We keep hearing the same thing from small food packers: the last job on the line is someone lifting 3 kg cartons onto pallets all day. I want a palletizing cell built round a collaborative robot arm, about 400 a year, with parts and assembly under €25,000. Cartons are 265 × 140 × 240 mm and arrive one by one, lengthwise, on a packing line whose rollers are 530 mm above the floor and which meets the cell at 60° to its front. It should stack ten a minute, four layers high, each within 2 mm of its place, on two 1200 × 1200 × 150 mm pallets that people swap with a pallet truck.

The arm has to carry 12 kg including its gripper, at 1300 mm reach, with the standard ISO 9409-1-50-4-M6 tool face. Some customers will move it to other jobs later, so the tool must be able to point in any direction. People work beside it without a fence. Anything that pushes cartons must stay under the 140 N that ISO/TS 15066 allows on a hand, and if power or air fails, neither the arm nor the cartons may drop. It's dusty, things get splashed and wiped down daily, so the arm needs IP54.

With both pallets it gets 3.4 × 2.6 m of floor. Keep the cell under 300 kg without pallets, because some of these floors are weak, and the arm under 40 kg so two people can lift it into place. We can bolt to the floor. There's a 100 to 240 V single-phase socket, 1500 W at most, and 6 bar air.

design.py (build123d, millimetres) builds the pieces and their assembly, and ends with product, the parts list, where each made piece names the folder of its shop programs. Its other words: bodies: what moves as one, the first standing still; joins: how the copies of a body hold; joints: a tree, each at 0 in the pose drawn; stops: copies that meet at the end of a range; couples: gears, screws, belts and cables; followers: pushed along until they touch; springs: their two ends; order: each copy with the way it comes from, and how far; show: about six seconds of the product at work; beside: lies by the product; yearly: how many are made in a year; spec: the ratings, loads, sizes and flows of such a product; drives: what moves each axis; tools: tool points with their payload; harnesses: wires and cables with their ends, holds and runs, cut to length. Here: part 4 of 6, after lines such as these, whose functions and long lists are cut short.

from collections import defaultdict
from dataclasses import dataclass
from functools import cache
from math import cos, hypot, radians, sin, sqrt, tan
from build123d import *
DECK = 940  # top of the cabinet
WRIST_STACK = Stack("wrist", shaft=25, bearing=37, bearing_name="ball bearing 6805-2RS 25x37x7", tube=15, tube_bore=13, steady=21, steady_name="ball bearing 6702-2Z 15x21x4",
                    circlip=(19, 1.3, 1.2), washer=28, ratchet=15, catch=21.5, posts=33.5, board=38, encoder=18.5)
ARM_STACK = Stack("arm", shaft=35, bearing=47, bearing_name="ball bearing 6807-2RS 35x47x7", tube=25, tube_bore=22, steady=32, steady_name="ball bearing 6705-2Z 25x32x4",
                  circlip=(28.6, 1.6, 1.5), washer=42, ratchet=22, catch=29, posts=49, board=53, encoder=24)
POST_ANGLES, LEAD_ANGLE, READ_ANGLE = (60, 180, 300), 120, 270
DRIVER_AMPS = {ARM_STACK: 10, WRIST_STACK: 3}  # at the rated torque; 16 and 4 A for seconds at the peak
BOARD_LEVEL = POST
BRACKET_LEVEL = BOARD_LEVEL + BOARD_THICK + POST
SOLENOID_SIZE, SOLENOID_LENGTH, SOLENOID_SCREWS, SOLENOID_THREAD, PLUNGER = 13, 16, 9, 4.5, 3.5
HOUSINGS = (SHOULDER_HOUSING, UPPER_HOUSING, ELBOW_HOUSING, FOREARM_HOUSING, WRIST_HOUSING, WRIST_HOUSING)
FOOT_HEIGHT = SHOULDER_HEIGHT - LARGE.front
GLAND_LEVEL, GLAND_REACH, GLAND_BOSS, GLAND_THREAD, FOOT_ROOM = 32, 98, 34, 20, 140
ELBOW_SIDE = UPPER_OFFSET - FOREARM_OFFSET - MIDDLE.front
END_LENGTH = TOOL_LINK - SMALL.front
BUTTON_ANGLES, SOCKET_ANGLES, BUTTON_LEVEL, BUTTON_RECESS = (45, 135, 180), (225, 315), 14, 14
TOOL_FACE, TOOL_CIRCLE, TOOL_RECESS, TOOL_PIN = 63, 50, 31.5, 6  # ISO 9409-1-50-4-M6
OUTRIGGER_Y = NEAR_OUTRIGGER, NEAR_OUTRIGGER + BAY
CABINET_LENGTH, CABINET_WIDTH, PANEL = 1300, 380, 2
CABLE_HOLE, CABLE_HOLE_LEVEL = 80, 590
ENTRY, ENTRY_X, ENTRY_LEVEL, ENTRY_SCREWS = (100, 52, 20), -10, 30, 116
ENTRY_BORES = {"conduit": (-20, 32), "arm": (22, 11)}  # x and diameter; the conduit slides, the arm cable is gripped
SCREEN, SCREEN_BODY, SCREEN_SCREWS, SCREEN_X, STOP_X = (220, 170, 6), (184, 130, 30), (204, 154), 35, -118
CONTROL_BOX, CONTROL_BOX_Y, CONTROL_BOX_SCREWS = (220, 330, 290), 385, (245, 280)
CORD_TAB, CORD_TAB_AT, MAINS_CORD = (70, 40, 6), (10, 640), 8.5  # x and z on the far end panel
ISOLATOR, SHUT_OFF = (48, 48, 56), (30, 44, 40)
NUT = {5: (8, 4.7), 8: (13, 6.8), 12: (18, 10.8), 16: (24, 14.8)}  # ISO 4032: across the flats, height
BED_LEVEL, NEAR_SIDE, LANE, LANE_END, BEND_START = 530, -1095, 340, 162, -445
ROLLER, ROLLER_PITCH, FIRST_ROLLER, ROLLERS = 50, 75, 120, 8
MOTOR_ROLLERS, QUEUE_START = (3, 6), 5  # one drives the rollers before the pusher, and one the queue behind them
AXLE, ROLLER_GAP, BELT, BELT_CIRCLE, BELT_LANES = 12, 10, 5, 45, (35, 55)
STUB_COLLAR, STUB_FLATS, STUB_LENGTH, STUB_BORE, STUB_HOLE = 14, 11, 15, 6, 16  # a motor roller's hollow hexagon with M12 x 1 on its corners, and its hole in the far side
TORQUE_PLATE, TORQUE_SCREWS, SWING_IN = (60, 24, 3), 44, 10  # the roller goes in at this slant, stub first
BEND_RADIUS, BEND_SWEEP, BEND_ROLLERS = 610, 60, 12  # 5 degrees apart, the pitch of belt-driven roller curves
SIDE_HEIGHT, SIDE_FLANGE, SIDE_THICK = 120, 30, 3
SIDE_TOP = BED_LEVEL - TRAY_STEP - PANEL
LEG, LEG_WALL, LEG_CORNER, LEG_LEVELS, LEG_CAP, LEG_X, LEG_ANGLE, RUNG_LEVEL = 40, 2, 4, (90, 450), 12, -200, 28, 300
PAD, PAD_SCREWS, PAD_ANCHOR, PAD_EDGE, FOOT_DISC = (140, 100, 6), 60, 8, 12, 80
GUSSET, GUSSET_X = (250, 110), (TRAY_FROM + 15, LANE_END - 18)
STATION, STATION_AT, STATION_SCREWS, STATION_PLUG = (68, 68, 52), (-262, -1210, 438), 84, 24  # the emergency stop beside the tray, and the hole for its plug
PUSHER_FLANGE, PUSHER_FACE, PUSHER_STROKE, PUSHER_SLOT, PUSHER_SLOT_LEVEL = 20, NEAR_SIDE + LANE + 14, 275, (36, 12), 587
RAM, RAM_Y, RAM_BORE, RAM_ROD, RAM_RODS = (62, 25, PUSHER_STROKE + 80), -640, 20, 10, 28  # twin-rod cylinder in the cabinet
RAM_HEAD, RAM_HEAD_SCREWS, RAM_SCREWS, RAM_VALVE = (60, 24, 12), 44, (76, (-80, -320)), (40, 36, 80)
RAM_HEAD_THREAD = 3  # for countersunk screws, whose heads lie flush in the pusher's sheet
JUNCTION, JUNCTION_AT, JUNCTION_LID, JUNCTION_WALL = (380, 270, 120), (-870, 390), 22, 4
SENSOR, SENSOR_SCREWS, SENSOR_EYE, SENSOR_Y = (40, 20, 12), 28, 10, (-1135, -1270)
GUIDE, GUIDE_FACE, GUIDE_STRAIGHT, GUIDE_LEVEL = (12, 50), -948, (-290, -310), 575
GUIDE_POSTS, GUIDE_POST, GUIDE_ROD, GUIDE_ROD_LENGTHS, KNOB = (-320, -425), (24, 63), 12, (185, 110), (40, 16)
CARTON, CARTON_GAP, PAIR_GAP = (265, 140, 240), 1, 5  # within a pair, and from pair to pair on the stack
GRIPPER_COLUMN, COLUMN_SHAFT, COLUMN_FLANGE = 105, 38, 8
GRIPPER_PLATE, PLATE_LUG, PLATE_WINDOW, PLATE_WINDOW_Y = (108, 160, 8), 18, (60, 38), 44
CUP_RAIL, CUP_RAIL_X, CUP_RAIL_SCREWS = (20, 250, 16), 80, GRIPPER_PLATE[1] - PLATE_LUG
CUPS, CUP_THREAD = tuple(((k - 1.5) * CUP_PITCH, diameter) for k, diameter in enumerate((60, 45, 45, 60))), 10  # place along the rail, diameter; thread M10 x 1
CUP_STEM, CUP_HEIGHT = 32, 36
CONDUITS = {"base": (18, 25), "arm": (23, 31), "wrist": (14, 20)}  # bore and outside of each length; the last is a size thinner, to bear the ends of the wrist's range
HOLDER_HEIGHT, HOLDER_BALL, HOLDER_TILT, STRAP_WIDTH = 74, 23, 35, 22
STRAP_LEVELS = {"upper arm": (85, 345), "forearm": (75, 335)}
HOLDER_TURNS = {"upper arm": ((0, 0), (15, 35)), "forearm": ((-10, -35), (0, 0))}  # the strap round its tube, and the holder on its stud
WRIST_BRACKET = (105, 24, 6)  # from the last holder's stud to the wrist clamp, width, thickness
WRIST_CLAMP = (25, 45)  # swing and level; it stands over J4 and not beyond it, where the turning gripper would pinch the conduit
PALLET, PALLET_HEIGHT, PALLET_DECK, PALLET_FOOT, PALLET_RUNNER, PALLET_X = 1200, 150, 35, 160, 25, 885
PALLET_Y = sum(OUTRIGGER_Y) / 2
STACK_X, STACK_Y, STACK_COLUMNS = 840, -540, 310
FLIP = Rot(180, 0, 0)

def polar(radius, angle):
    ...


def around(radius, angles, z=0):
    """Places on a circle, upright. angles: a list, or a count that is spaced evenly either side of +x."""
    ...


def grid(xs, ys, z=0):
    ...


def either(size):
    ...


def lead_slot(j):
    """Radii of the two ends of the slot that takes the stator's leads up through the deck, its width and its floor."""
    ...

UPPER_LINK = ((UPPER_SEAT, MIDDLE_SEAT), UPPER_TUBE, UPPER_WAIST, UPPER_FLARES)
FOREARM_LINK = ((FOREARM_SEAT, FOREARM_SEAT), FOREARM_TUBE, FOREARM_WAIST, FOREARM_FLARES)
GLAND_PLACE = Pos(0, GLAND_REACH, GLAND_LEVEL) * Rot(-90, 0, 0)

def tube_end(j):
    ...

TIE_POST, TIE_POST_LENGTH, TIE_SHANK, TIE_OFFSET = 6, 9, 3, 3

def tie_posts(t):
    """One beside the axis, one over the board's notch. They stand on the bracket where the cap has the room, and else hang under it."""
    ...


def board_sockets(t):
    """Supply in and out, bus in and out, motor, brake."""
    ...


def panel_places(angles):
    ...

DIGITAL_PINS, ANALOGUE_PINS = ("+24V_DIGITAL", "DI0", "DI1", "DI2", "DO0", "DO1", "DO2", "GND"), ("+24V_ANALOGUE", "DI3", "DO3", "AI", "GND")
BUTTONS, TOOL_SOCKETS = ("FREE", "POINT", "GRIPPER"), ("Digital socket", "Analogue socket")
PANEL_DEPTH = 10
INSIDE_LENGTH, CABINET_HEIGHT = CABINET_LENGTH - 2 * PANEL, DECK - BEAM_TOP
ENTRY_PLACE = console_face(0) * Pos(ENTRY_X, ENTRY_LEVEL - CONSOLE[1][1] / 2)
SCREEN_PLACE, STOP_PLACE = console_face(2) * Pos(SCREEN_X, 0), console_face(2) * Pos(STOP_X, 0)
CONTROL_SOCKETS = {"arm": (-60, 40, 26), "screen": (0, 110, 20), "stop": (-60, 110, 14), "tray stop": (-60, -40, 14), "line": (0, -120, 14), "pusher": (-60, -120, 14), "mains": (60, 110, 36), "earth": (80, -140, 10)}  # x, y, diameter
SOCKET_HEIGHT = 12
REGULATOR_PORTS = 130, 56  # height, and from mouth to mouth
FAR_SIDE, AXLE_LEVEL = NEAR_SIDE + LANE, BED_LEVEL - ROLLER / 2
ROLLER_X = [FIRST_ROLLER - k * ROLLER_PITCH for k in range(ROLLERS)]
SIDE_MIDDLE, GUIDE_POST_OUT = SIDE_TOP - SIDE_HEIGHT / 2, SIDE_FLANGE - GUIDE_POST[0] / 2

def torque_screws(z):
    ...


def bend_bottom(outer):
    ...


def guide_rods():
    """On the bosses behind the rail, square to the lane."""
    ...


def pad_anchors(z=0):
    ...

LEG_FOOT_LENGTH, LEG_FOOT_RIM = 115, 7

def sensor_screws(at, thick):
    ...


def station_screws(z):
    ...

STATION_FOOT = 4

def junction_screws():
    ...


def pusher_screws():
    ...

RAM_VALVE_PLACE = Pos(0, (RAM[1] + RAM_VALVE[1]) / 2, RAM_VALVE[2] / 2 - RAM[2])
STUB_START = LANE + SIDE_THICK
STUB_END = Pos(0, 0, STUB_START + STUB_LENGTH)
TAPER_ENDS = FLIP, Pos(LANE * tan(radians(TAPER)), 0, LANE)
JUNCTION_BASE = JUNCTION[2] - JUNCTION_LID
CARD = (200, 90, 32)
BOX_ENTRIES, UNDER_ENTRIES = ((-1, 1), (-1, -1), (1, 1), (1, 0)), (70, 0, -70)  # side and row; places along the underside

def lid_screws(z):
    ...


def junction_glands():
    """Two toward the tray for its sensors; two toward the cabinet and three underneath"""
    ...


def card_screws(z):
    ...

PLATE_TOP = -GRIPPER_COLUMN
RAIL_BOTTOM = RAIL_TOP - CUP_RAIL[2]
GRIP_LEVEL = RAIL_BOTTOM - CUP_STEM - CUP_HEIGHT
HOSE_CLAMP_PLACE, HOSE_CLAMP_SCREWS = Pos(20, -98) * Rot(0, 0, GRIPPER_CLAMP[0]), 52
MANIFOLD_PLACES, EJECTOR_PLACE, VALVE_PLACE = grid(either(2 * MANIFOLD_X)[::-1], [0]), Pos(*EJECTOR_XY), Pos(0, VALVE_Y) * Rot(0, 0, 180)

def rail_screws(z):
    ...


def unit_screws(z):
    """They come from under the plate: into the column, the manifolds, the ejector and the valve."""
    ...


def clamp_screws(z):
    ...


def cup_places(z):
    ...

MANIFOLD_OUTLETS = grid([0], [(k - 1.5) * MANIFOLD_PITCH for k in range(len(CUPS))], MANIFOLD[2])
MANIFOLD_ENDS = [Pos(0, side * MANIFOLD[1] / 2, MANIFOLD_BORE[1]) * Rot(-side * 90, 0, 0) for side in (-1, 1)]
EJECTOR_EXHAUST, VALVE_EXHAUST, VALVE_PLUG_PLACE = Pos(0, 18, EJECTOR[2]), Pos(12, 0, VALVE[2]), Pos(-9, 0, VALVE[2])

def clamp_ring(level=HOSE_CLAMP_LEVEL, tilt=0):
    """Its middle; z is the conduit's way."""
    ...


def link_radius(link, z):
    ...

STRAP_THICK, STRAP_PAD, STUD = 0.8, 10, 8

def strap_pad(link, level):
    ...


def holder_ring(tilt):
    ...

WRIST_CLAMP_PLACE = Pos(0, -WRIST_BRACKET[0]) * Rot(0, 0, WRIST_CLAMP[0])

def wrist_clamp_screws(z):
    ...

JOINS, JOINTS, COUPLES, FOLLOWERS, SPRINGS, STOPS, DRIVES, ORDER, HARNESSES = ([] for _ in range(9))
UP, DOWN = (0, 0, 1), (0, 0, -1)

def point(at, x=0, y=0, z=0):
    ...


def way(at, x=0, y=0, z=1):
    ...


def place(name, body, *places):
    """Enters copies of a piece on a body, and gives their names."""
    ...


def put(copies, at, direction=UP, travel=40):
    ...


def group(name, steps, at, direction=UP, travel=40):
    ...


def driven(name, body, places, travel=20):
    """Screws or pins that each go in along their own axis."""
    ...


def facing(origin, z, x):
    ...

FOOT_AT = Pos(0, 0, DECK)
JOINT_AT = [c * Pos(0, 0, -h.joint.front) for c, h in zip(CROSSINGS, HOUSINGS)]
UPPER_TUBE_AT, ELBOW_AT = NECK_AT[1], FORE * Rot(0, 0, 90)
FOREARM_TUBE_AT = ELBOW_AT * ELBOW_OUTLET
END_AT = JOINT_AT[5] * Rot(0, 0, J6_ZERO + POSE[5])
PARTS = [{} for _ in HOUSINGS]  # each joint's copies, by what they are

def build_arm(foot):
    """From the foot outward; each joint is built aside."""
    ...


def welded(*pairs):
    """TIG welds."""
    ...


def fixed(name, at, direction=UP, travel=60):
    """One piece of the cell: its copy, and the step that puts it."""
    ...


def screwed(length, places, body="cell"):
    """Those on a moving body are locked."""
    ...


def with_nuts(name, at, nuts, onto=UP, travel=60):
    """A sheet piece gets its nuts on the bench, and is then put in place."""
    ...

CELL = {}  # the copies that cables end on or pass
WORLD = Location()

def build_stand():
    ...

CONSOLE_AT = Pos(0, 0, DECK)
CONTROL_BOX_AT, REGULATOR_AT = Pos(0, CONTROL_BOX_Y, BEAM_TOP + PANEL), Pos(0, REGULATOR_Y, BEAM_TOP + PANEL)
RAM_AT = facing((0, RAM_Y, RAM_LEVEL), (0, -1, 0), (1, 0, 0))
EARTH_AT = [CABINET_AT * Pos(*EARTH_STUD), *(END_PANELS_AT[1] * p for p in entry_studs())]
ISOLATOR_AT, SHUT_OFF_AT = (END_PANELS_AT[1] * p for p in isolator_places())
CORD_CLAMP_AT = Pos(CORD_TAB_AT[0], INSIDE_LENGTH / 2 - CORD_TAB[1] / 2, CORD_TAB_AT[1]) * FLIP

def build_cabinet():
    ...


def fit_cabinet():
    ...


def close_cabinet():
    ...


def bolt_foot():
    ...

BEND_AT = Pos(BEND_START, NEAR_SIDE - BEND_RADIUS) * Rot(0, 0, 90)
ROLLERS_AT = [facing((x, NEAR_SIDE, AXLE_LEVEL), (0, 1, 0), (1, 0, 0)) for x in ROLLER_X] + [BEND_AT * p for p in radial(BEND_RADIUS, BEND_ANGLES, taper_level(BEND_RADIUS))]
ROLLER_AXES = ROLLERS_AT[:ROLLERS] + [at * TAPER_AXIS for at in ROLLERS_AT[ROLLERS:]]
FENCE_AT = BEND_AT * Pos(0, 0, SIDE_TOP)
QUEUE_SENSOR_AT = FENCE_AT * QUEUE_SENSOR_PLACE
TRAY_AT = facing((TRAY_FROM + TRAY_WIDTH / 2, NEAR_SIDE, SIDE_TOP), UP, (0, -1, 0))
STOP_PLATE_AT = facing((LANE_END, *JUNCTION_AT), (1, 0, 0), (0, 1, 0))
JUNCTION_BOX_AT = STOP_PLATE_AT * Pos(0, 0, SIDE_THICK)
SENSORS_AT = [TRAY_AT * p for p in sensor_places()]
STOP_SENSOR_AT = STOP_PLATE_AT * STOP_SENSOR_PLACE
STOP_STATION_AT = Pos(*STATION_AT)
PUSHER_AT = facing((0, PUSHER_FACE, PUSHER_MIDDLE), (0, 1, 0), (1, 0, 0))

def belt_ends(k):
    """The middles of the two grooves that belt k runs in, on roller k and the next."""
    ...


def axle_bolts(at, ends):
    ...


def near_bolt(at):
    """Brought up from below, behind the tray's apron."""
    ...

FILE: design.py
def fit_motor_roller(copies, at):
    """Lead and stub go through the far side at a slant, and the near end swings down. Torque plate and nut follow over the lead."""
    back, on_plate = polar(STUB_LENGTH + ROLLER_GAP, SWING_IN), STUB_START + TORQUE_PLATE[2]
    swing = {"at": point(at, 0, AXLE / 2, LANE + SIDE_THICK / 2), "axis": [-1, 0, 0], "angle": SWING_IN}
    return [{"put": copies, "turn": swing, "path": [[0, -round(back[0], 2), round(back[1], 2)], [0, 0, 80]]}, near_bolt(at),
            fixed("Torque plate", at * Pos(0, 0, STUB_START), UP, 30)[1], screwed(8, [at * p for p in torque_screws(on_plate)]), fixed("Stub nut, thread lock", at * Pos(0, 0, on_plate), UP, 30)[1]]


def build_conveyor():
    """The rollers bring a carton to the stop plate; the pusher shoves it toward the tray, and with it the one before.
    The queue runs at half their speed, which opens a gap; it halts the next carton at its sensor until the pusher is home again.
    The cylinder's cushion slows the row at 2.3 m/s2, less than friction does, so the cartons stay against the pusher and its end stop sets their place."""
    near, = place("Near side", "cell", facing((0, NEAR_SIDE, SIDE_MIDDLE), (0, -1, 0), (1, 0, 0)))
    nuts = [ROLLERS_AT[k] * p * FLIP for k in MOTOR_ROLLERS for p in torque_screws(LANE)]
    far, far_steps = with_nuts("Far side", facing((0, FAR_SIDE, SIDE_MIDDLE), (0, 1, 0), (1, 0, 0)), nuts, UP, 20)
    stop, stop_steps = with_nuts("Stop plate", STOP_PLATE_AT, [STOP_PLATE_AT * p * FLIP for p in junction_screws()])
    steps, webs = [{"put": [near]}, *far_steps, *stop_steps], []
    welded((stop, near), (stop, far))
    for name, side, low in (("Inner", near, bend_bottom(False)), ("Outer", far, bend_bottom(True))):
        (lower, first), (web, second), (upper, third) = (fixed(f"{name} bend {what}", BEND_AT * Pos(0, 0, low + z), UP, 130) for what, z in (("flange", 0), ("side", SIDE_THICK), ("flange", SIDE_HEIGHT - SIDE_THICK)))
        steps += [first, second, third]
        webs.append(web)
        welded((web, side), (web, lower), (web, upper))
    fence, fence_step = fixed("Fence", FENCE_AT)
    steps.append(fence_step)
    welded((fence, far), (fence, upper))
    feet = []
    for at, sides in ((Pos(LEG_X, NEAR_SIDE) * Rot(0, 0, 90), (near, far)), (BEND_AT * Rot(0, 0, LEG_ANGLE) * Pos(BEND_RADIUS, 0), webs)):
        spots = [at * Pos(x, 0) for x in (LEG / 2, LANE - LEG / 2 - 0.15)]
        legs, caps = (place(name, "cell", *(p * Pos(0, 0, z) for p in spots)) for name, z in (("Leg", LEG_LEVELS[0]), ("Leg cap", LEG_LEVELS[0] - LEG_CAP)))
        rung, = place("Rung", "cell", at * Pos(LEG, 0, RUNG_LEVEL) * Rot(0, 90, 0))
        steps += [put(legs, WORLD, DOWN, 80), put([rung], at, (0, 1, 0), 60), put(caps, WORLD, DOWN)]
        welded(*zip(legs, sides), *zip(legs, caps), *((leg, rung) for leg in legs))
        feet += [p * Rot(0, 0, 90) for p in spots]
    tray, tray_step = fixed("Tray", TRAY_AT)
    gussets = place("Gusset", "cell", *(facing((x, NEAR_SIDE - SIDE_THICK, SIDE_TOP), (1, 0, 0), (0, -1, 0)) for x in GUSSET_X))
    at = STOP_STATION_AT * Pos(0, 0, -SIDE_THICK)
    shelf, shelf_steps = with_nuts("Station shelf", at, [at * p * FLIP for p in station_screws(0)], (-1, 0, 0))
    welded((tray, near), *((g, other) for g in gussets for other in (tray, near)), (shelf, gussets[0]))
    pads = place("Foot pad", "cell", *feet)
    locks = place("Leg lock nut", "cell", *(p * Pos(0, 0, LEG_LEVELS[0] - LEG_CAP - NUT[12][1]) for p in feet))
    steps += [put(gussets, WORLD, (0, -1, 0), GUSSET[0]), tray_step, *shelf_steps, put(locks, WORLD, DOWN), put(place("Leg foot", "cell", *(p * Pos(0, 0, PAD[2]) for p in feet)), WORLD, DOWN, 60), put(pads, WORLD, DOWN),
              screwed(12, [p * q for p in feet for q in grid(either(PAD_SCREWS), [0], PAD[2] + LEG_FOOT_RIM)])]
    tubes, CELL["motor rollers"] = [], []
    for k, (at, axis) in enumerate(zip(ROLLERS_AT, ROLLER_AXES)):
        name, kind = f"roller {k + 1}", "Motor roller" if k in MOTOR_ROLLERS else "Roller" if k < ROLLERS else "Tapered roller"
        axle, tube = place(f"{kind} axle", "cell", at) + place(f"{kind} tube", name, at)
        tubes.append(tube)
        JOINTS.append({"name": name, "type": "hinge", "on": "cell", "moves": name, "at": point(axis, z=LANE / 2), "axis": way(axis)})
        if k in MOTOR_ROLLERS:
            steps += fit_motor_roller([axle, tube], at)
            CELL["motor rollers"].append(axle)
            DRIVES.append({"joint": name, "by": [axle, tube], "rated": 1.2, "peak": 3, "speed": 1100})
        else:
            steps += [put([axle, tube], WORLD, UP, 80), *([near_bolt(at), *axle_bolts(at, [Pos(0, 0, LANE)])] if k < ROLLERS else axle_bolts(at, TAPER_ENDS))]
    for first, motor, last in ((0, MOTOR_ROLLERS[0], QUEUE_START - 1), (QUEUE_START, MOTOR_ROLLERS[1], len(ROLLERS_AT) - 2)):  # the bend's entry roller idles: the packing line pushes the carton over it
        for k in [*range(first, motor)[::-1], *range(motor, last)]:
            a, b = belt_ends(k)
            name = "Round belt" if k < ROLLERS - 1 else "Lead-in belt" if k < ROLLERS else ("Outer bend belt", "Inner bend belt")[k % 2]
            along = sum((Vector(way(axis)) for axis in ROLLER_AXES[k:k + 2]), Vector())
            belt, = place(name, "cell", facing((a + b) / 2, (a - b).cross(along.cross(a - b)), a - b))
            drive, follows = (k + 1, k) if k < motor else (k, k + 1)
            steps.append({"put": [belt], "in_place": "opened"})
            COUPLES.append({"follows": f"roller {follows + 1}", "drive": f"roller {drive + 1}", "between": [tubes[follows], tubes[drive]], "belt": belt})
    for name, at in (("stop sensor", STOP_SENSOR_AT), ("queue sensor", QUEUE_SENSOR_AT)):
        CELL[name], sensor = fixed("Stop sensor", at, UP, 20)
        steps += [sensor, put(place("Sensor screw", "cell", *sensor_screws(at, SIDE_THICK)), at, DOWN)]
    at, posts = Pos(0, GUIDE_FACE, GUIDE_LEVEL), grid(GUIDE_POSTS, [NEAR_SIDE - GUIDE_POST_OUT], SIDE_TOP)
    rail = [{"put": place("Guide rail", "cell", at)}, *(fixed(name, at * p, UP, 20)[1] for name, p in zip(("Guide rod", "Short guide rod"), guide_rods()))]
    steps += [put(place("Guide post", "cell", *posts), WORLD), *driven("Axle bolt, thread lock", "cell", [p * Pos(0, 0, -SIDE_THICK) * FLIP for p in posts]), *group("guide rail", rail, WORLD, (0, 1, 0), 70),
              put(place("Star knob", "cell", *(p * Pos(0, 0, GUIDE_LEVEL - SIDE_TOP + GUIDE_ROD / 2) for p in posts)), WORLD)]
    CELL["sensors"] = place("Carton sensor", "cell", *SENSORS_AT)
    steps += [put(CELL["sensors"], SENSORS_AT[0]), put(place("Sensor screw", "cell", *(p for at in SENSORS_AT for p in sensor_screws(at, PANEL))), SENSORS_AT[0], DOWN)]
    at = STOP_STATION_AT
    CELL["station"], button = place("Stop station", "cell", at) + place("Stop station button", "cell", at * Pos(0, 0, STATION[2]))
    steps += [put([CELL["station"], button], at, UP, 20), screwed(12, [at * p for p in station_screws(STATION_FOOT)])]
    at = JUNCTION_BOX_AT
    (CELL["junction"], box), (CELL["card"], card) = fixed("Junction box", at), fixed("Roller card", at * Pos(0, 0, 14), UP, 120)
    steps += [box, screwed(12, [at * p * Pos(0, 0, JUNCTION_WALL) for p in junction_screws()]), card, screwed(12, [at * p for p in card_screws(17)]), *driven("Box gland", "cell", [at * p for p in junction_glands()], 12)]
    anchors = [place("Pad anchor", "cell", *(foot * p for p in pad_anchors())) for foot in feet]  # set once the conveyor is lined up with the pusher
    JOINS.extend([anchor, pad, "rests"] for pad, four in zip(pads, anchors) for anchor in four)
    ORDER.extend([*group("conveyor", steps, WORLD, (0, -1, 0), 200), put(sum(anchors, []), WORLD, UP, 20), fixed("Junction lid", at * Pos(0, 0, JUNCTION_BASE))[1], screwed(16, [at * p for p in lid_screws(JUNCTION_BASE + 6)]),
                  put(place("Pusher plate", "pusher", PUSHER_AT), PUSHER_AT, DOWN), put(place(f"Joint screw M{RAM_HEAD_THREAD}, thread lock", "pusher", *(PUSHER_AT * p for p in pusher_screws())), PUSHER_AT, DOWN)])
    JOINTS.append({"name": "pusher", "type": "slide", "on": "cell", "moves": "pusher", "at": point(RAM_AT, RAM_RODS / 2), "axis": way(RAM_AT), "range": [0, PUSHER_STROKE]})
    DRIVES.append({"joint": "pusher", "by": [CELL["ram"], CELL["rods"]], "rated": 94, "peak": 94, "speed": 300})  # at 1.5 bar; three cartons drag with 45 N
    CELL.update(near=near, far=far, tubes=tubes, tray=tray, gussets=gussets)


GRIPPER_AT = END_AT * Pos(0, 0, -END_LENGTH)
GRIPPER_TURN = Rot(0, 0, 90)
PLATE_AT = GRIPPER_AT * GRIPPER_TURN * Pos(0, 0, PLATE_TOP)
EJECTOR_AT, VALVE_AT = PLATE_AT * EJECTOR_PLACE, PLATE_AT * VALVE_PLACE
MANIFOLDS_AT = [PLATE_AT * p for p in MANIFOLD_PLACES]
RAILS_AT = [PLATE_AT * Pos(x, 0, RAIL_BOTTOM - PLATE_TOP) for x in (CUP_RAIL_X, -CUP_RAIL_X)]
OUTLETS_AT, INLETS_AT = [at * p for at in MANIFOLDS_AT for p in MANIFOLD_OUTLETS], [at * p for at in RAILS_AT for p in cup_places(CUP_RAIL[2])]
STEMS_AT = [at * p * FLIP for at in RAILS_AT for p in cup_places(0)]
ELBOWS_AT = [MANIFOLDS_AT[k] * MANIFOLD_ENDS[n] * Rot(0, 0, turn) for k, n, turn in ((0, 0, 180), (0, 1, 180), (1, 1, 0))]  # from the ejector, and from one manifold to the other


def screwed_in(name, places):
    """Fittings on the gripper, each along its own axis; gives the steps, and keeps the copies."""
    steps = driven(name, "tool", places, 12)
    CELL.setdefault(name, []).extend(step["put"][0] for step in steps)
    return steps


def build_gripper():
    at, thick = PLATE_AT, GRIPPER_PLATE[2]
    column, pin, plate = (place(name, "tool", p)[0] for name, p in (("Gripper column", GRIPPER_AT), ("Gripper pin", GRIPPER_AT * Pos(TOOL_CIRCLE / 2, 0, -6)), ("Gripper plate", at * Pos(0, 0, -thick))))
    JOINS.append([pin, column, "press"])
    from_below = [at * p * FLIP for p in unit_screws(-thick)]
    CELL["ejector"], CELL["valve"], CELL["clamp"] = place("Ejector", "tool", EJECTOR_AT) + place("Ejector valve", "tool", VALVE_AT) + place("Conduit clamp", "tool", at * HOSE_CLAMP_PLACE)
    manifolds = [{"put": place("Manifold", "tool", p)} for p in MANIFOLDS_AT]
    units = [*group("near manifold", [manifolds[0], *screwed_in("Elbow fitting", ELBOWS_AT[:2])], at),
             *group("far manifold", [manifolds[1], *screwed_in("Elbow fitting", ELBOWS_AT[2:]), *screwed_in("Manifold plug", [MANIFOLDS_AT[1] * MANIFOLD_ENDS[0]])], at),
             put([CELL["ejector"], CELL["valve"]], at), screwed(16, from_below[4:], "tool"), put([CELL["clamp"]], at), screwed(12, [at * p for p in clamp_screws(6)], "tool")]
    steps = [{"put": [plate]}, put(place("Cup rail", "tool", *RAILS_AT), at, DOWN), screwed(16, [at * p for p in rail_screws(0)], "tool"), *units,
             *screwed_in("Silencer", [EJECTOR_AT * EJECTOR_EXHAUST, VALVE_AT * VALVE_EXHAUST]), *screwed_in("Vacuum fitting", OUTLETS_AT + INLETS_AT), *screwed_in("Cup stem", STEMS_AT)]
    cups = [place(f"Suction cup {diameter}", "tool", p * Pos(0, 0, CUP_STEM))[0] for p, (_, diameter) in zip(STEMS_AT, 2 * CUPS)]
    JOINS.extend([cup, stem, "press"] for cup, stem in zip(cups, CELL["Cup stem"]))
    ORDER.extend([*group("gripper column", [{"put": [column]}, put([pin], at)], at, DOWN),
                  put(place("Gripper bolt, thread lock", "tool", *(GRIPPER_AT * p * FLIP for p in around(TOOL_CIRCLE / 2, 4, -COLUMN_FLANGE))), at, DOWN),
                  *group("gripper", [*steps, put(cups, at, DOWN)], at, DOWN, 60), screwed(16, from_below[:4], "tool")])


HOLDERS = {}  # copy, and the middle of its ring


def build_holders():
    kinds = iter((("Conduit holder", 0, 0), ("Elbow holder", HOLDER_TILT, 0), ("Elbow holder", HOLDER_TILT, 0), ("Bracket holder", 0, WRIST_BRACKET[2])))
    for body, link, at, top in (("upper arm", UPPER_LINK, UPPER_TUBE_AT, -90), ("forearm", FOREARM_LINK, FOREARM_TUBE_AT, 90)):
        for k, (level, (turn, swivel)) in enumerate(zip(STRAP_LEVELS[body], HOLDER_TURNS[body])):
            name, tilt, spacer = next(kinds)
            middle = at * Rot(0, 0, top + turn) * Pos(0, 0, level)
            foot = middle * Pos(link_radius(link, level) + STRAP_PAD + spacer, 0) * Rot(swivel, 0, 0)
            strap, holder = place(f"Strap {body} {k + 1}", body, middle) + place(name, body, foot)
            JOINS.append([strap, f"{body.capitalize()} tube-1", "clamp"])
            ORDER.append({"put": [strap], "in_place": "opened"})
            if spacer:
                seat = middle * strap_pad(link, level) * Rot(0, 0, -90)
                ORDER.append(put(place("Wrist bracket", body, seat), seat))
            ORDER.append(put([holder], foot, (1, 0, 0)))
            HOLDERS[f"holder {len(HOLDERS) + 1}"] = (holder, foot * holder_ring(tilt))
    at = seat * WRIST_CLAMP_PLACE * Pos(0, 0, WRIST_BRACKET[2])
    clamp, = place("Wrist clamp", "forearm", at)
    ORDER.extend([put([clamp], at), screwed(12, [seat * p for p in wrist_clamp_screws(WRIST_BRACKET[2] + 6)], "forearm")])
    HOLDERS["wrist"] = (clamp, at * clamp_ring(WRIST_CLAMP[1]))


def layer(flat_first):
    """Twelve pairs of cartons as (x, y, turned): a row of three pairs across the pallet, and a block of nine along it."""
    long, short = CARTON[0] + PAIR_GAP, CARTON[1] + CARTON_GAP
    across = [(STACK_X + i * STACK_COLUMNS, STACK_Y + (k + 0.5) * short + (0 if flat_first else 3 * long), False) for i in (-1, 0, 1) for k in range(2)]
    along = [(STACK_X + i * STACK_COLUMNS + x, STACK_Y + (k + 0.5) * long + (2 * short + PAIR_GAP if flat_first else 0), True) for i in (-1, 0, 1) for x in either(short) for k in range(3)]
    return across + along


def build_load():
    pallets = place("Pallet", "cell", *grid(either(2 * PALLET_X), [PALLET_Y])[::-1])
    ORDER.append(put(pallets, WORLD, UP, 200))
    half = lambda carton: (CARTON[1] / 2, CARTON[0] / 2) if carton[2] else (CARTON[0] / 2, CARTON[1] / 2)
    below = []
    for k, cartons in enumerate([layer(True), layer(False), layer(True), layer(False)[4:6]]):
        copies = place("Carton", "cell", *(Pos(x, y, PALLET_HEIGHT + k * CARTON[2]) * Rot(0, 0, 90 * turn) for x, y, turn in cartons))
        for copy, carton in zip(copies, cartons):
            under = [name for name, other in below if all(abs(carton[i] - other[i]) < half(carton)[i] + half(other)[i] - 6 for i in (0, 1))]
            JOINS.extend([copy, name, "rests"] for name in under or pallets[:1])
        below = list(zip(copies, cartons))
        ORDER.append(put(copies, WORLD, UP, CARTON[2] + 10))
    held = place("Carton", "tool", *(GRIPPER_AT * GRIPPER_TURN * Pos(0, y, GRIP_LEVEL - CARTON[2]) for y in either(CARTON[1] + CARTON_GAP)))
    ORDER.append(put(held, WORLD, (0, -1, 0), 450))


build_stand()
build_cabinet()
fit_cabinet()
build_arm(bolt_foot())
build_gripper()
build_holders()
build_conveyor()
close_cabinet()
build_load()
ORDER[0] = {"put": ORDER[0]["put"]}


def pose(j1, j2, j3, seconds, bank=0, **more):
    """From the pick: the cartons stay level and square to the cell, but for a bank in the swing."""
    return {"move": {"J1": j1, "J2": j2, "J3": j3, "J4": round(-j2 - j3, 1), "J5": bank, "J6": -j1, **more}, "seconds": seconds}


CLEAR, RAISED, OVER_STACK, ON_STACK = (-0.6, -5.8, -0.6), (1, -40.9, 4.8), (116.7, -40, 3.3), (116.7, -34.7, 27)
SHOW = [pose(*CLEAR, 0.5), pose(*RAISED, 0.8, -8, **{f"roller {k + 1}": turn for k, turn in zip(MOTOR_ROLLERS, (720, 360))}), pose(*OVER_STACK, 1.5, pusher=PUSHER_STROKE), pose(*ON_STACK, 0.8), pose(*OVER_STACK, 0.6),
        pose(*RAISED, 1.5, 8, pusher=0), pose(*CLEAR, 0.7), pose(0, 0, 0, 0.4)]


# ================================================================ wiring
# Mains, 100 to 240 V, 1500 W at most (15 A): cord to the main switch in the far end panel, and on to the control box with its fuses, safety contactors and braking resistor.
# Earth: the cord's core goes straight to a stud of its own in the far end panel, past no switch or plug; cabinet, frame, column and arm are welded and bolted to that panel.
# The control box takes its earth from a second stud beside it, and its case is bonded to a third in the floor.
# 48 V, 12 A without end behind a slow 12 A fuse, and 30 A for under a second: from the contactors by the arm cable to J1's driver board, and on from board to board as far as the tool board.
# The wires are AWG16 as far as J4. Each wrist board has a slow 5 A fuse at its inlet for the thinner wires behind it, and each brake one of 0.5 A.
# On each driver board: 12 V for the gates and 3.3 V for the logic, from 48 V. On the tool board: 24 V, 1.5 A for the tool (1 A a socket, each behind a fast 1.5 A fuse), and 3.3 V.
# 24 V, 5 A from the control box: touch panel, stop circuit, the pusher's valve and, by the line cable, the roller card.
# J1 to J6, motor: three-phase bridge on the joint's driver board, three leads to J5. Brake solenoid: its own transistor, two leads to J6.
# J1 to J6, motor and output encoders: their heads are soldered to the driver board. Set points and positions: EtherCAT, a star quad twisted from plug to plug, J3 in and J4 out.
# Stop buttons on the console and beside the tray: two contacts each to the control box, which slows the arm and then cuts the 48 V and the 24 V of rollers and pusher; the brakes catch the rotors, and the pusher's valve vents.
# Without current the ejector goes on sucking; while there is air, it lets go only while DO0 shuts the suction and DO1 blows off.
# Without air its non-return valve keeps the vacuum only until it leaks away through the card; the air tank that must bridge this is still missing.
# Buttons, light ring, ejector valves: tool board. Two motor rollers and four carton sensors: roller card.
# Vacuum: from the ejector to the near manifold, by the link hose to the far one, and by a hose of its own to each cup's stem.
# Air, 6 bar: by the shut-off in the far end panel to the regulator, and from there through the conduit to the gripper's valve, and to the pusher, whose valve lowers it to 1.5 bar.
LINK_WIRES = (("AWG16", 12), ("AWG16", 11), ("AWG16", 8), ("AWG16", 4), ("AWG20", 3), ("AWG20", 2), ("AWG22", 1))  # into J1 to J6 and the tool board; amps
SUPPLY_Y = OUTRIGGER_Y[1] + 350  # cord and air line go on from here, on the floor
BUS_CORES = (("TXP", "RXP", "yellow"), ("TXN", "RXN", "orange"), ("RXP", "TXP", "white"), ("RXN", "TXN", "blue"))
FREE = {  # free lengths of each harness, run by run
    "J1 motor": [95], "J2 motor": [95], "J3 motor": [90], "J4 motor": [80], "J5 motor": [80], "J6 motor": [80],
    "J1 brake": [17], "J2 brake": [17], "J3 brake": [17], "J4 brake": [13], "J5 brake": [13], "J6 brake": [13],
    "J1 supply": [50, 265, 50], "J2 supply": [50, 730, 50], "J3 supply": [52, 760, 42], "J4 supply": [39, 168, 36], "J5 supply": [39, 165, 36], "J6 supply": [39, 125, 33],
    "J1 bus": [55, 257, 68], "J2 bus": [55, 730, 60], "J3 bus": [65, 755, 45], "J4 bus": [55, 165, 45], "J5 bus": [55, 163, 45], "J6 bus": [55, 118, 33],
    "Digital socket": [22], "Analogue socket": [22], "Buttons": [38, 18, 36], "Arm cable": [520, 205, 58, 250, 50, 234, 68],
    "Panel cable": [480], "Stop cable": [510], "Tray stop cable": [175, 305, 345, 160, 745, 465], "Mains cord": [845, 30, 235, 280], "Mains lead": [245, 30, 190, 305], "Earth wire": [345], "Pusher cable": [760], "Pusher hose": [420], "Stop sensor cable": [115, 265, 110], "Queue sensor cable": [225, 405, 240, 100],
    "Sensor cable 1": [135, 110], "Sensor cable 2": [340, 110], "Roller cable 1": [165, 400, 240, 100], "Roller cable 2": [165, 695, 240, 100], "Line cable": [1095, 180, 195, 110], "Air inlet": [1120],
    "Air hose": [1375, 1520, 308, 900, 256, 115, 1020, 185], "Air supply": [1295], "Valve cable": [165],
    "Suction hose": [125], "Blow-off hose": [125], "Vacuum hose": [39], "Link hose": [52], **{f"Cup hose {n + 1}": [length] for n, length in enumerate(2 * (140, 100, 100, 140))},
}


def harness(name, after, ends, holds, runs, **more):
    lengths = iter(FREE[name])
    for run in runs:
        via = run["via"] if isinstance(run, dict) else run
        via[:] = [item for k, stop in enumerate(via) for item in ([stop, next(lengths)] if isinstance(stop, str) and k < len(via) - 1 else [stop])]
    HARNESSES.append({"name": name, **({"after": after} if after else {}), "ends": ends, "holds": holds, "runs": runs, **more})


def end(on, by, at, **more):
    return {"on": on, "by": by, "at": point(at), "out": way(at), "row": way(at, 1, 0, 0), **more}


def hold(kind, copy, at):
    return {kind: copy, "at": point(at), "along": way(at)}


def taped(copy, at, along):
    return {"by": "tape", "on": copy, "at": list(at), "along": list(along)}  # a self-adhesive tie mount


def socket(k, ref, **more):
    return {"board": PARTS[k].get("Driver board", "Tool board-1"), "ref": ref, **more}


def deck(k):
    return JOINT_AT[k] * Pos(0, 0, HOUSINGS[k].joint.deck)


BESIDE = {"supply": 0, "bus": -3.8}  # the two harnesses of a link lie side by side at each tie


def tie_on(k, post, x, line):
    level = BRACKET_LEVEL + point(tie_posts(HOUSINGS[k].joint.stack)[post], z=-TIE_POST_LENGTH / 2)[2]
    return hold("tie", PARTS[k]["ties"][post], deck(k) * Pos(x, BESIDE[line], level))


def through_tube(k, line):
    """The tie on joint k's axis, and the way from there out of its output flange."""
    j = HOUSINGS[k].joint
    return tie_on(k, 0, 0, line), [point(JOINT_AT[k], 0, BESIDE[line], z) for z in (tube_end(j) - 10, j.z_floor)]


def through_neck(k, line):
    """The tie over the board's notch, and the way from there out of the housing's neck."""
    h, j = HOUSINGS[k], HOUSINGS[k].joint
    steps = [(j.stack.board - 1, j.deck + BOARD_LEVEL), (j.chamber / 2 - 3, j.deck + 4), (j.chamber / 2 + 4, j.front + 3)] + [(h.side + h.seat.length, j.front)] * (not h.drives_on)
    return tie_on(k, 1, j.stack.posts + TIE_OFFSET, line), [point(JOINT_AT[k], x, BESIDE[line], z) for x, z in steps]


def over_to(k, tie, ref):
    """Between a tie and a plug, over the bracket."""
    (x, y), start = board_sockets(HOUSINGS[k].joint.stack)[ref], (deck(k).inverse() * Pos(*tie["at"])).position
    return point(deck(k), (x + start.X) / 2, y / 2, start.Z + 12)


def supply_wires(k, source="out", pins=(2, 1)):
    size, amps = LINK_WIRES[k]
    fused = k < 6 and HOUSINGS[k].joint.stack is WRIST_STACK
    return [["+48V>+48V_IN" if fused else "+48V", f"{source}.{pins[0]}", "in.2", f"{size} silicone red", amps], ["GND", f"{source}.{pins[1]}", "in.1", f"{size} silicone black", amps]]


def bus_wires(k, source="out", target="in"):
    return [[f"BUS_B_{near}>BUS_A_{far}" if k else f"BUS_A_{far}", f"{source}.{n + 1 + 2 * (not k)}", f"{target}.{(n + 2) % 4 + 1}", f"AWG28 PTFE {colour}", 0.05] for n, (near, far, colour) in enumerate(BUS_CORES)]


def wire_joint(k):
    j, own, at = HOUSINGS[k].joint, PARTS[k], JOINT_AT[k] * Rot(0, 0, LEAD_ANGLE)
    t, size, riser = j.stack, "AWG16" if j.stack is ARM_STACK else "AWG20", lead_slot(j)[1]
    leads = end(own["Motor stator"], "lead", at * facing((j.stator / 2 - 2, 0, j.z_step + j.winding / 2 + 0.2), (1, 0, 0), (0, 1, 0)), pitch=2 if t is ARM_STACK else 1.8)
    x, y = polar(t.board, LEAD_ANGLE)
    top = point(deck(k), (x + board_sockets(t)["J5"][0]) / 2, (y + board_sockets(t)["J5"][1]) / 2, BRACKET_LEVEL + 6)
    harness(f"J{k + 1} motor", f"@J{k + 1} bracket", {"stator": leads, "board": socket(k, "J5", fitted_in_place=True)}, {}, [["stator", point(at, riser, 0, j.deck), point(at, t.board, 0, j.deck + BOARD_LEVEL), top, "board"]],
            wires=[[f"MOTOR_{phase}", f"stator.{n + 1}", f"board.{n + 1}", f"{size} PTFE {colour}", DRIVER_AMPS[t]] for n, (phase, colour) in enumerate(zip("UVW", ("red", "white", "black")))])
    coil = end(own["Brake solenoid"], "lead", deck(k) * Pos(-t.catch, 0, BRACKET_LEVEL - 4) * Rot(0, 0, -25) * Rot(90, 0, 0) * Pos(0, 0, SOLENOID_SIZE / 2), pitch=1.2)
    harness(f"J{k + 1} brake", f"@J{k + 1} bracket", {"coil": coil, "board": socket(k, "J6")}, {}, [["coil", "board"]],
            wires=[["BRAKE_FEED", "coil.1", "board.1", "AWG26 PTFE red", 0.1], ["BRAKE", "coil.2", "board.2", "AWG26 PTFE blue", 0.1]])


def wire_link(k):
    """From joint k's board to the next one. Both harnesses come with their plugs on, and are threaded as the next joint is brought up."""
    for line, out, into, wires in (("supply", "J2", "J1", supply_wires(k + 1)), ("bus", "J4", "J3" if k < 5 else "J2", bus_wires(k + 1))):
        first, outward = through_neck(k, line) if k < 2 else through_tube(k, line)
        if k < 5:
            last, inward = through_tube(k + 1, line) if k == 0 else through_neck(k + 1, line)
            between = [point(ELBOW_AT, -ELBOW_SIDE / 3, 0, 12), point(FOREARM_TUBE_AT)] if k == 2 else []
            onward = [*outward, *between, *inward[::-1], "last", over_to(k + 1, last, into), "in"]
        else:
            last, onward = hold("tie", PARTS[6]["mast"], END_AT * Pos(BESIDE[line], 0, -2)), [outward[0], "last", "in"]
        ends = {"out": socket(k, out, keyed="red mark" if line == "bus" else "pins, where the inlet's plug has sleeves"), "in": socket(k + 1, into)}
        harness(f"J{k + 1} {line}", f"@J{min(k + 2, 6)}", ends, {"first": first, "last": last}, [{"via": ["out", over_to(k, first, out), "first", *onward], "cover": "twisted"}], wires=wires)


def wire_end_module():
    inner = lambda angles: [END_AT * p * Pos(0, 0, -PANEL_DEPTH) * FLIP * Rot(0, 0, 90) for p in panel_places(angles)]
    for name, ref, nets, at in zip(TOOL_SOCKETS, ("J3", "J4"), (DIGITAL_PINS, ANALOGUE_PINS), inner(SOCKET_ANGLES)):
        harness(name, "@tool flange", {"socket": end(f"{name}-1", "lead", at, pitch=0.8), "board": socket(6, ref, fitted_in_place=True)}, {}, [["socket", "board"]],
                wires=[[net, f"socket.{n + 1}", f"board.{n + 1}", f"AWG28 PTFE {colour}", 0.3] for n, (net, colour) in enumerate(zip(nets, ("brown", "red", "orange", "yellow", "green", "blue", "violet", "black")))])
    buttons = {key: end(f"Push button-{n + 1}", "solder", at, pitch=2.5) for n, (key, at) in enumerate(zip(BUTTONS, inner(BUTTON_ANGLES)))}
    harness("Buttons", "@tool flange", {**buttons, "board": socket(6, "J5")}, {}, [["board", key] for key in BUTTONS],
            wires=[[net, f"{key}.{m + 1}", f"board.{2 * n + m + 1}", f"AWG28 PTFE {colour}", 0.01] for n, key in enumerate(BUTTONS) for m, (net, colour) in enumerate(((key, "white"), ("GND", "black")))])


def box_socket(name, plug):
    x, y, _ = CONTROL_SOCKETS[name]
    return end(CELL["Control box"], plug, CONTROL_BOX_AT * Pos(x, y, CONTROL_BOX[2] + SOCKET_HEIGHT))


def entry(name):
    return hold("by", CELL["Cable entry"], CONSOLE_AT * ENTRY_PLACE * Pos(ENTRY_BORES[name][0], 0, ENTRY[2] / 2))


def cores(*rows):
    return [[net, str(n + 1), str(n + 1), colour, amps] for n, (net, colour, amps) in enumerate(rows)]


def hose(d, a, b, colour="white"):
    return [{"kind": f"{colour} PU hose {d}x{0.7 * d:g}", "d": d, "from": a, "to": b}]


def wire_base():
    gland = FOOT_AT * GLAND_PLACE
    ends = {"box": box_socket("arm", "M23 6"), "strip": {"by": "strip", "at": point(gland, z=-40), "along": way(gland, z=-1)}, "in": socket(0, "J1"), "take": socket(0, "J3")}
    holds = {"entry": entry("arm"), "gland": hold("by", CELL["gland"], gland * Pos(0, 0, 18))}
    runs = [["box", [5, 440, DECK - 230], [12, 400, DECK + 15], "entry", "gland", "strip"]]
    for line, ref, plug in (("supply", "J1", "in"), ("bus", "J3", "take")):
        holds[line], outward = through_tube(0, line)
        runs.append({"via": ["strip", *(point(FOOT_AT, 1.5 * BESIDE[line], y, z) for y, z in ((28, GLAND_LEVEL + 5), (6, FOOT_HEIGHT - 10))), *outward[::-1], line, over_to(0, holds[line], ref), plug], "cover": "twisted"})
    amps = LINK_WIRES[0][1]
    harness("Arm cable", "@J1", ends, holds, runs, wires=supply_wires(0, "strip", (1, 2)) + bus_wires(0, "strip", "take"),
            cables=[{"kind": "6x0.14 screened hybrid cable", "d": ENTRY_BORES["arm"][1], "from": "box", "to": "strip",  # 2 x 1.5 and two screened pairs of 0.14
                     "cores": cores(("+48V", "red 1.5 mm2", amps), ("GND", "black 1.5 mm2", amps), *((f"BUS_A_{far}", colour, 0.05) for _, far, colour in BUS_CORES))}])


def lockout_ends(name, at, size, by, **more):
    """The inlet underneath, and the outlet at the back."""
    return (end(CELL[name], by, at * Pos(-size[0] / 2, 0, -PANEL - size[2] / 2) * Rot(0, -90, 0) * Rot(0, 0, 90), **more), end(CELL[name], by, at * Pos(0, 0, -PANEL - size[2]) * FLIP * Rot(0, 0, 90), **more))

def stop_cable(jacket="black"):
    return [{"kind": f"{jacket} 4x0.34 cable", "d": 5, "from": "box", "to": "stop", "cores": cores(*((f"STOP{n}", colour, 0.1) for n, colour in zip(("1A", "1B", "2A", "2B"), ("brown", "white", "blue", "black"))))}]


def on_stud(k, out):
    return end(CELL["earth"][k], "ring M5", EARTH_AT[k] * facing((0, 0, PANEL + NUT[5][1]), out, UP))


def sleeved(*via):
    return {"via": list(via), "cover": "sleeve"}


def mains_tails(amps=15):
    return [["L", "strip.1", "switch.1", "2.5 mm2 brown", amps], ["N", "strip.2", "switch.2", "2.5 mm2 blue", amps], ["PE", "strip.3", "stud.1", "2.5 mm2 green-yellow"]]


def wire_cabinet():
    screen, stop = CONSOLE_AT * SCREEN_PLACE * Pos(0, 0, -SCREEN_BODY[2]) * FLIP, CONSOLE_AT * STOP_PLACE * Pos(0, 0, -46) * FLIP
    harness("Panel cable", CELL["Cable entry"], {"box": box_socket("screen", "M12 8"), "panel": end(CELL["Touch panel"], "M12 8", screen)}, {}, [["box", "panel"]],
            cables=[{"kind": "8x0.25 screened Ethernet and supply cable", "d": 6.5, "from": "box", "to": "panel", "amps": 0.4}])
    harness("Stop cable", CELL["Cable entry"], {"box": box_socket("stop", "M8 4"), "stop": end(CELL["stop"], "screw", stop, pitch=5)}, {}, [["box", [-100, 480, 640], [-105, 490, 900], "stop"]], cables=stop_cable())
    hole, (line, load) = CABINET_LENGTH / 2, lockout_ends("Main switch", ISOLATOR_AT, ISOLATOR, "screw", pitch=10)
    mains = {"kind": "3x2.5 mains cable", "d": MAINS_CORD, "cores": cores(("L", "brown", 15), ("N", "blue", 15), ("PE", "green-yellow", 0))}
    clamp = CORD_CLAMP_AT * clamp_ring()
    ends = {"wall": {"by": "open", "at": [0, SUPPLY_Y, 5], "out": [0, -1, 0]}, "strip": {"by": "strip", "at": point(clamp, z=-30), "along": way(clamp, z=-1)}, "switch": line, "stud": on_stud(1, (-1, 0, 0))}
    harness("Mains cord", "Earth nut-3", ends, {"clamp": hold("by", CELL["Cord clamp"], clamp)},  # the earth core has the most slack, and is the last to tear off
            [["wall", [5, hole + 190, 380], [10, hole + 50, CABLE_HOLE_LEVEL], "clamp", "strip"], sleeved("strip", [40, 570, 630], [100, 605, 700], "switch"), ["strip", [0, 545, 625], [-20, 545, 680], [-15, 615, 705], "stud"]],
            cables=[{**mains, "from": "wall", "to": "strip"}], wires=mains_tails())
    wall = INSIDE_LENGTH / 2 - MAINS_CORD / 2 - 1
    ends = {"box": box_socket("mains", "C19"), "strip": {"by": "strip", "at": [152, wall, 720], "along": list(UP)}, "switch": load, "stud": on_stud(2, (1, 0, 0))}
    harness("Mains lead", "Earth nut-5", ends, {"tie": taped("Cabinet far end-1", (152, wall, 690), UP)},
            [["box", [120, 590, 620], "tie", "strip"], sleeved("strip", [155, 600, 785], [135, 555, 800], "switch"), ["strip", [152, 632, 830], [90, 632, 855], [42, 638, 815], "stud"]], cables=[{**mains, "from": "box", "to": "strip"}], wires=mains_tails())
    terminal = Pos(*CONTROL_SOCKETS["earth"][:2], CONTROL_BOX[2] + SOCKET_HEIGHT) * facing((0, 0, 0), (0, -1, 0), UP)
    harness("Earth wire", "Earth nut-1", {"box": end(CELL["Control box"], "ring M5", CONTROL_BOX_AT * terminal), "stud": on_stud(0, (0, -1, 0))}, {}, [["box", [100, 130, 360], "stud"]],
            wires=[["PE", "box.1", "stud.1", "2.5 mm2 green-yellow"]])
    valve, side = RAM_AT * RAM_VALVE_PLACE, RAM_VALVE[0] / 2
    harness("Pusher cable", CELL["Cable entry"], {"box": {**box_socket("pusher", "M12 5"), "keyed": "B coding"}, "valve": end(CELL["ram"], "M12 5", valve * Rot(0, -90, 0) * Pos(0, 0, side), keyed="B coding")}, {}, [["box", [-120, 130, 680], [-125, -130, 680], "valve"]],
            cables=[{"kind": "5x0.25 cable", "d": 5, "from": "box", "to": "valve", "cores": cores(("+24V", "brown", 0.02), ("PUSH", "white", 0.05), ("0V", "blue", 0.07), ("HOME", "black", 0.01), ("RETURN", "grey", 0.05))}])
    branch = REGULATOR_AT * Pos(0, 0, REGULATOR_PORTS[0]) * Rot(0, 90, 0) * Pos(0, 0, REGULATOR_PORTS[1] / 2)
    harness("Pusher hose", CELL["Cable entry"], {"regulator": end(CELL["Air regulator"], "fitting", branch), "valve": end(CELL["ram"], "fitting", valve * Rot(0, 90, 0) * Pos(0, 0, side))}, {},
            [["regulator", [125, -290, 480], "valve"]], cables=hose(8, "regulator", "valve"))


def sensor_cable(net):
    return [{"kind": "3x0.25 cable", "d": 5.5, "from": "sensor", "to": "card", "cores": cores(("+24V", "brown", 0.03), ("0V", "blue", 0.03), (net, "black", 0.01))}]


def wire_conveyor():
    glands = [hold("by", f"Box gland-{n + 1}", JUNCTION_BOX_AT * p * Pos(0, 0, 14)) for n, p in enumerate(junction_glands())]
    mouths = ([Pos(side * CARD[0] / 2, row * CARD[1] / 4, 34) * Rot(0, side * 90, 0) * Rot(0, 0, 90) for side, row in BOX_ENTRIES] + [Pos(x, -CARD[1] / 2, 34) * Rot(90, 0, 0) for x in UNDER_ENTRIES])
    terminals = [end(CELL["card"], f"pluggable 3.81 {pins}", JUNCTION_BOX_AT * p, fitted_in_place=True) for p, pins in zip(mouths, (3, 3, 5, 3, 3, 8, 8))]
    boxed, at_end = f"Box gland-{len(glands)}", Pos(SENSOR[0] / 2, 0, SENSOR[2] / 2) * Rot(0, 90, 0)

    def from_below(n):
        """A tie low on the stop plate, and the drip loop from there into gland n."""
        y = glands[n]["at"][1]
        return taped("Stop plate-1", (LANE_END - 3, y, 320), DOWN), ["low", [LANE_END - 5, y, 225], [186, y, 178], "gland", "card"]

    def under_far_side(x):
        return taped(CELL["far"], (x, FAR_SIDE + 18, SIDE_TOP - SIDE_HEIGHT - 3), (0, -1, 0))

    harness("Stop sensor cable", boxed, {"sensor": end(CELL["stop sensor"], "lead", STOP_SENSOR_AT * at_end), "card": terminals[3]}, {"tie": taped("Stop plate-1", (168, -725, 538), (0, 1, 0)), "gland": glands[3]},
            [["sensor", "tie", [182, -690, 531], [204, -655, 510], [210, -610, 465], [208, -600, 420], "gland", "card"]], cables=sensor_cable("AT_STOP"))
    for n, (sensor, at) in enumerate(zip(CELL["sensors"], SENSORS_AT)):
        lead = end(sensor, "lead", at * Pos(0, 0, SENSOR[2] / 2) * Rot(-90, 0, 0) * Pos(0, 0, SENSOR[1] / 2))
        harness(f"Sensor cable {n + 1}", boxed, {"sensor": lead, "card": terminals[n]}, {"gland": glands[n]}, [["sensor", "gland", "card"]], cables=sensor_cable(f"CARTON{n + 1}"))
    low, onward = from_below(4)
    harness("Queue sensor cable", boxed, {"sensor": end(CELL["queue sensor"], "lead", QUEUE_SENSOR_AT * at_end), "card": terminals[4]},
            {"tie": under_far_side(-150), "low": low, "gland": glands[4]},
            [["sensor", [-180, -725, 538], [-155, -700, 490], [-150, -695, 425], "tie", [-120, -790, 402], [60, -800, 402], [135, -800, 378], *onward]], cables=sensor_cable("QUEUED"))
    motor = (("U", "red", 2), ("V", "white", 2), ("W", "black", 2), *((f"HALL{n}", colour, 0.01) for n, colour in enumerate(("yellow", "green", "violet"), 1)), ("+5V", "orange", 0.03), ("0V", "blue", 0.03))
    for n, (k, axle) in enumerate(zip(MOTOR_ROLLERS, CELL["motor rollers"])):
        lead, x = end(axle, "lead", ROLLERS_AT[k] * STUB_END), ROLLER_X[k]
        low, onward = from_below(5 + n)
        y = low["at"][1]
        harness(f"Roller cable {n + 1}", boxed, {"roller": lead, "card": terminals[5 + n]}, {"tie": under_far_side(x), "low": low, "gland": glands[5 + n]},
                [["roller", [x, FAR_SIDE + 62, 475], [x, FAR_SIDE + 62, 430], "tie", [x + 10, FAR_SIDE - 45, 380], [x + 70, y + 15, 365], [110, y, 380], *onward]], cables=[{"kind": "8x0.25 cable", "d": 5.5, "from": "roller", "to": "card", "cores": cores(*motor)}])
    beside, back = LEG_X - LEG / 2 - 3, 3 - CABINET_WIDTH / 2  # tied along the legs
    outside = -CABINET_LENGTH / 2  # both cables are tied to the grommet's rim, over the pusher's rods
    holds = {"near": taped("Leg-1", (beside, NEAR_SIDE + LEG / 2, 340), (0, 1, 0)), "far": taped("Leg-2", (beside, FAR_SIDE - LEG / 2, 340), (0, 1, 0)),
             "outside": taped("Cabinet end-1", (-60, outside - 3, 500), UP), "grommet": taped("Grommet-1", (-24, outside + 1, 609), (0, 1, 0)), "back": taped("Cabinet back-1", (back, 0, 700), (0, 1, 0))}
    ends = {"stop": end(CELL["station"], "M12 4", STOP_STATION_AT * Pos(0, 0, -SOCKET_HEIGHT) * FLIP), "box": {**box_socket("tray stop", "M8 4"), "keyed": "yellow ring; the two stop inputs work alike"}}
    harness("Tray stop cable", "@conveyor", ends, holds,
            [["stop", [-255, -1180, 345], "near", "far", [-190, -690, 345], [-85, -660, 400], "outside", [-56, -675, 560], [-35, -682, 602], "grommet",
              [-40, -570, 640], [-150, -400, 700], [back, -200, 700], "back", [-170, 180, 680], [-100, 300, 630], "box"]], cables=stop_cable("white"))
    holds = {"grommet": taped("Grommet-1", (21, outside + 1, 606), (0, -1, 0)), "outside": taped("Cabinet end-1", (125, outside - 7.5, 515), (0.9, 0, -0.4)), "gland": glands[2]}
    harness("Line cable", "@conveyor", {"box": box_socket("line", "M12 5"), "card": terminals[2]}, holds,
            [["box", [100, 190, 650], [140, 0, 700], [130, -300, 700], [40, -550, 640], "grommet"], {"via": ["grommet", [28, -680, 602], [55, -690, 572], [90, -668, 535], "outside"], "cover": "conduit 10"},
             ["outside", [200, -655, 492], [222, -622, 466], "gland", "card"]],
            cables=[{"kind": "5x0.5 cable", "d": 5.5, "from": "box", "to": "card", "cores": cores(("+24V", "brown", 3.5), ("RUN", "white", 0.01), ("0V", "blue", 3.5), ("AT_STOP", "black", 0.01), ("ROW_FULL", "grey", 0.01))}])


# The conduit slides in the console's entry, and hangs in a reserve loop inside the cabinet: so it follows J1 and J2. The elbow loop takes J3, the last loop J4 to J6.
# The loops bear the whole range of J1 and of J3 to J6, and J2 as far as the cabinet lets it go. The controller keeps the arm 30 mm off cabinet and console, and J2 between -90 and 115 degrees.
# Where a thinner length of conduit ends in a holder or clamp, its reducing sleeve is left off
# The hose stays in the conduit as far as the gripper, and is not tied along the outside of the last loop
RESERVE_LOOP = ([-55, 605, 760], [-55, 530, 650], [-50, 430, 660], [-40, 415, 800], [-30, 400, 930])
SHOULDER_LOOP = ([-15, 250, 1000], [-10, 235, 1050], [-5, 210, 1125], [0, 155, 1200], [-20, 105, 1240], [-70, 65, 1245], [-140, 0, 1255])
ELBOW_LOOP = ([-30, -380, 1470], [75, -340, 1560], [170, -385, 1610], [170, -505, 1555], [115, -620, 1465])
WRIST_LOOP = ([125, -1170, 1100], [160, -1260, 1075], [190, -1370, 1045], [190, -1470, 980], [150, -1480, 905], [90, -1390, 880])


def in_conduit(length, *via):
    return {"via": list(via), "cover": f"conduit {CONDUITS[length][0]}"}
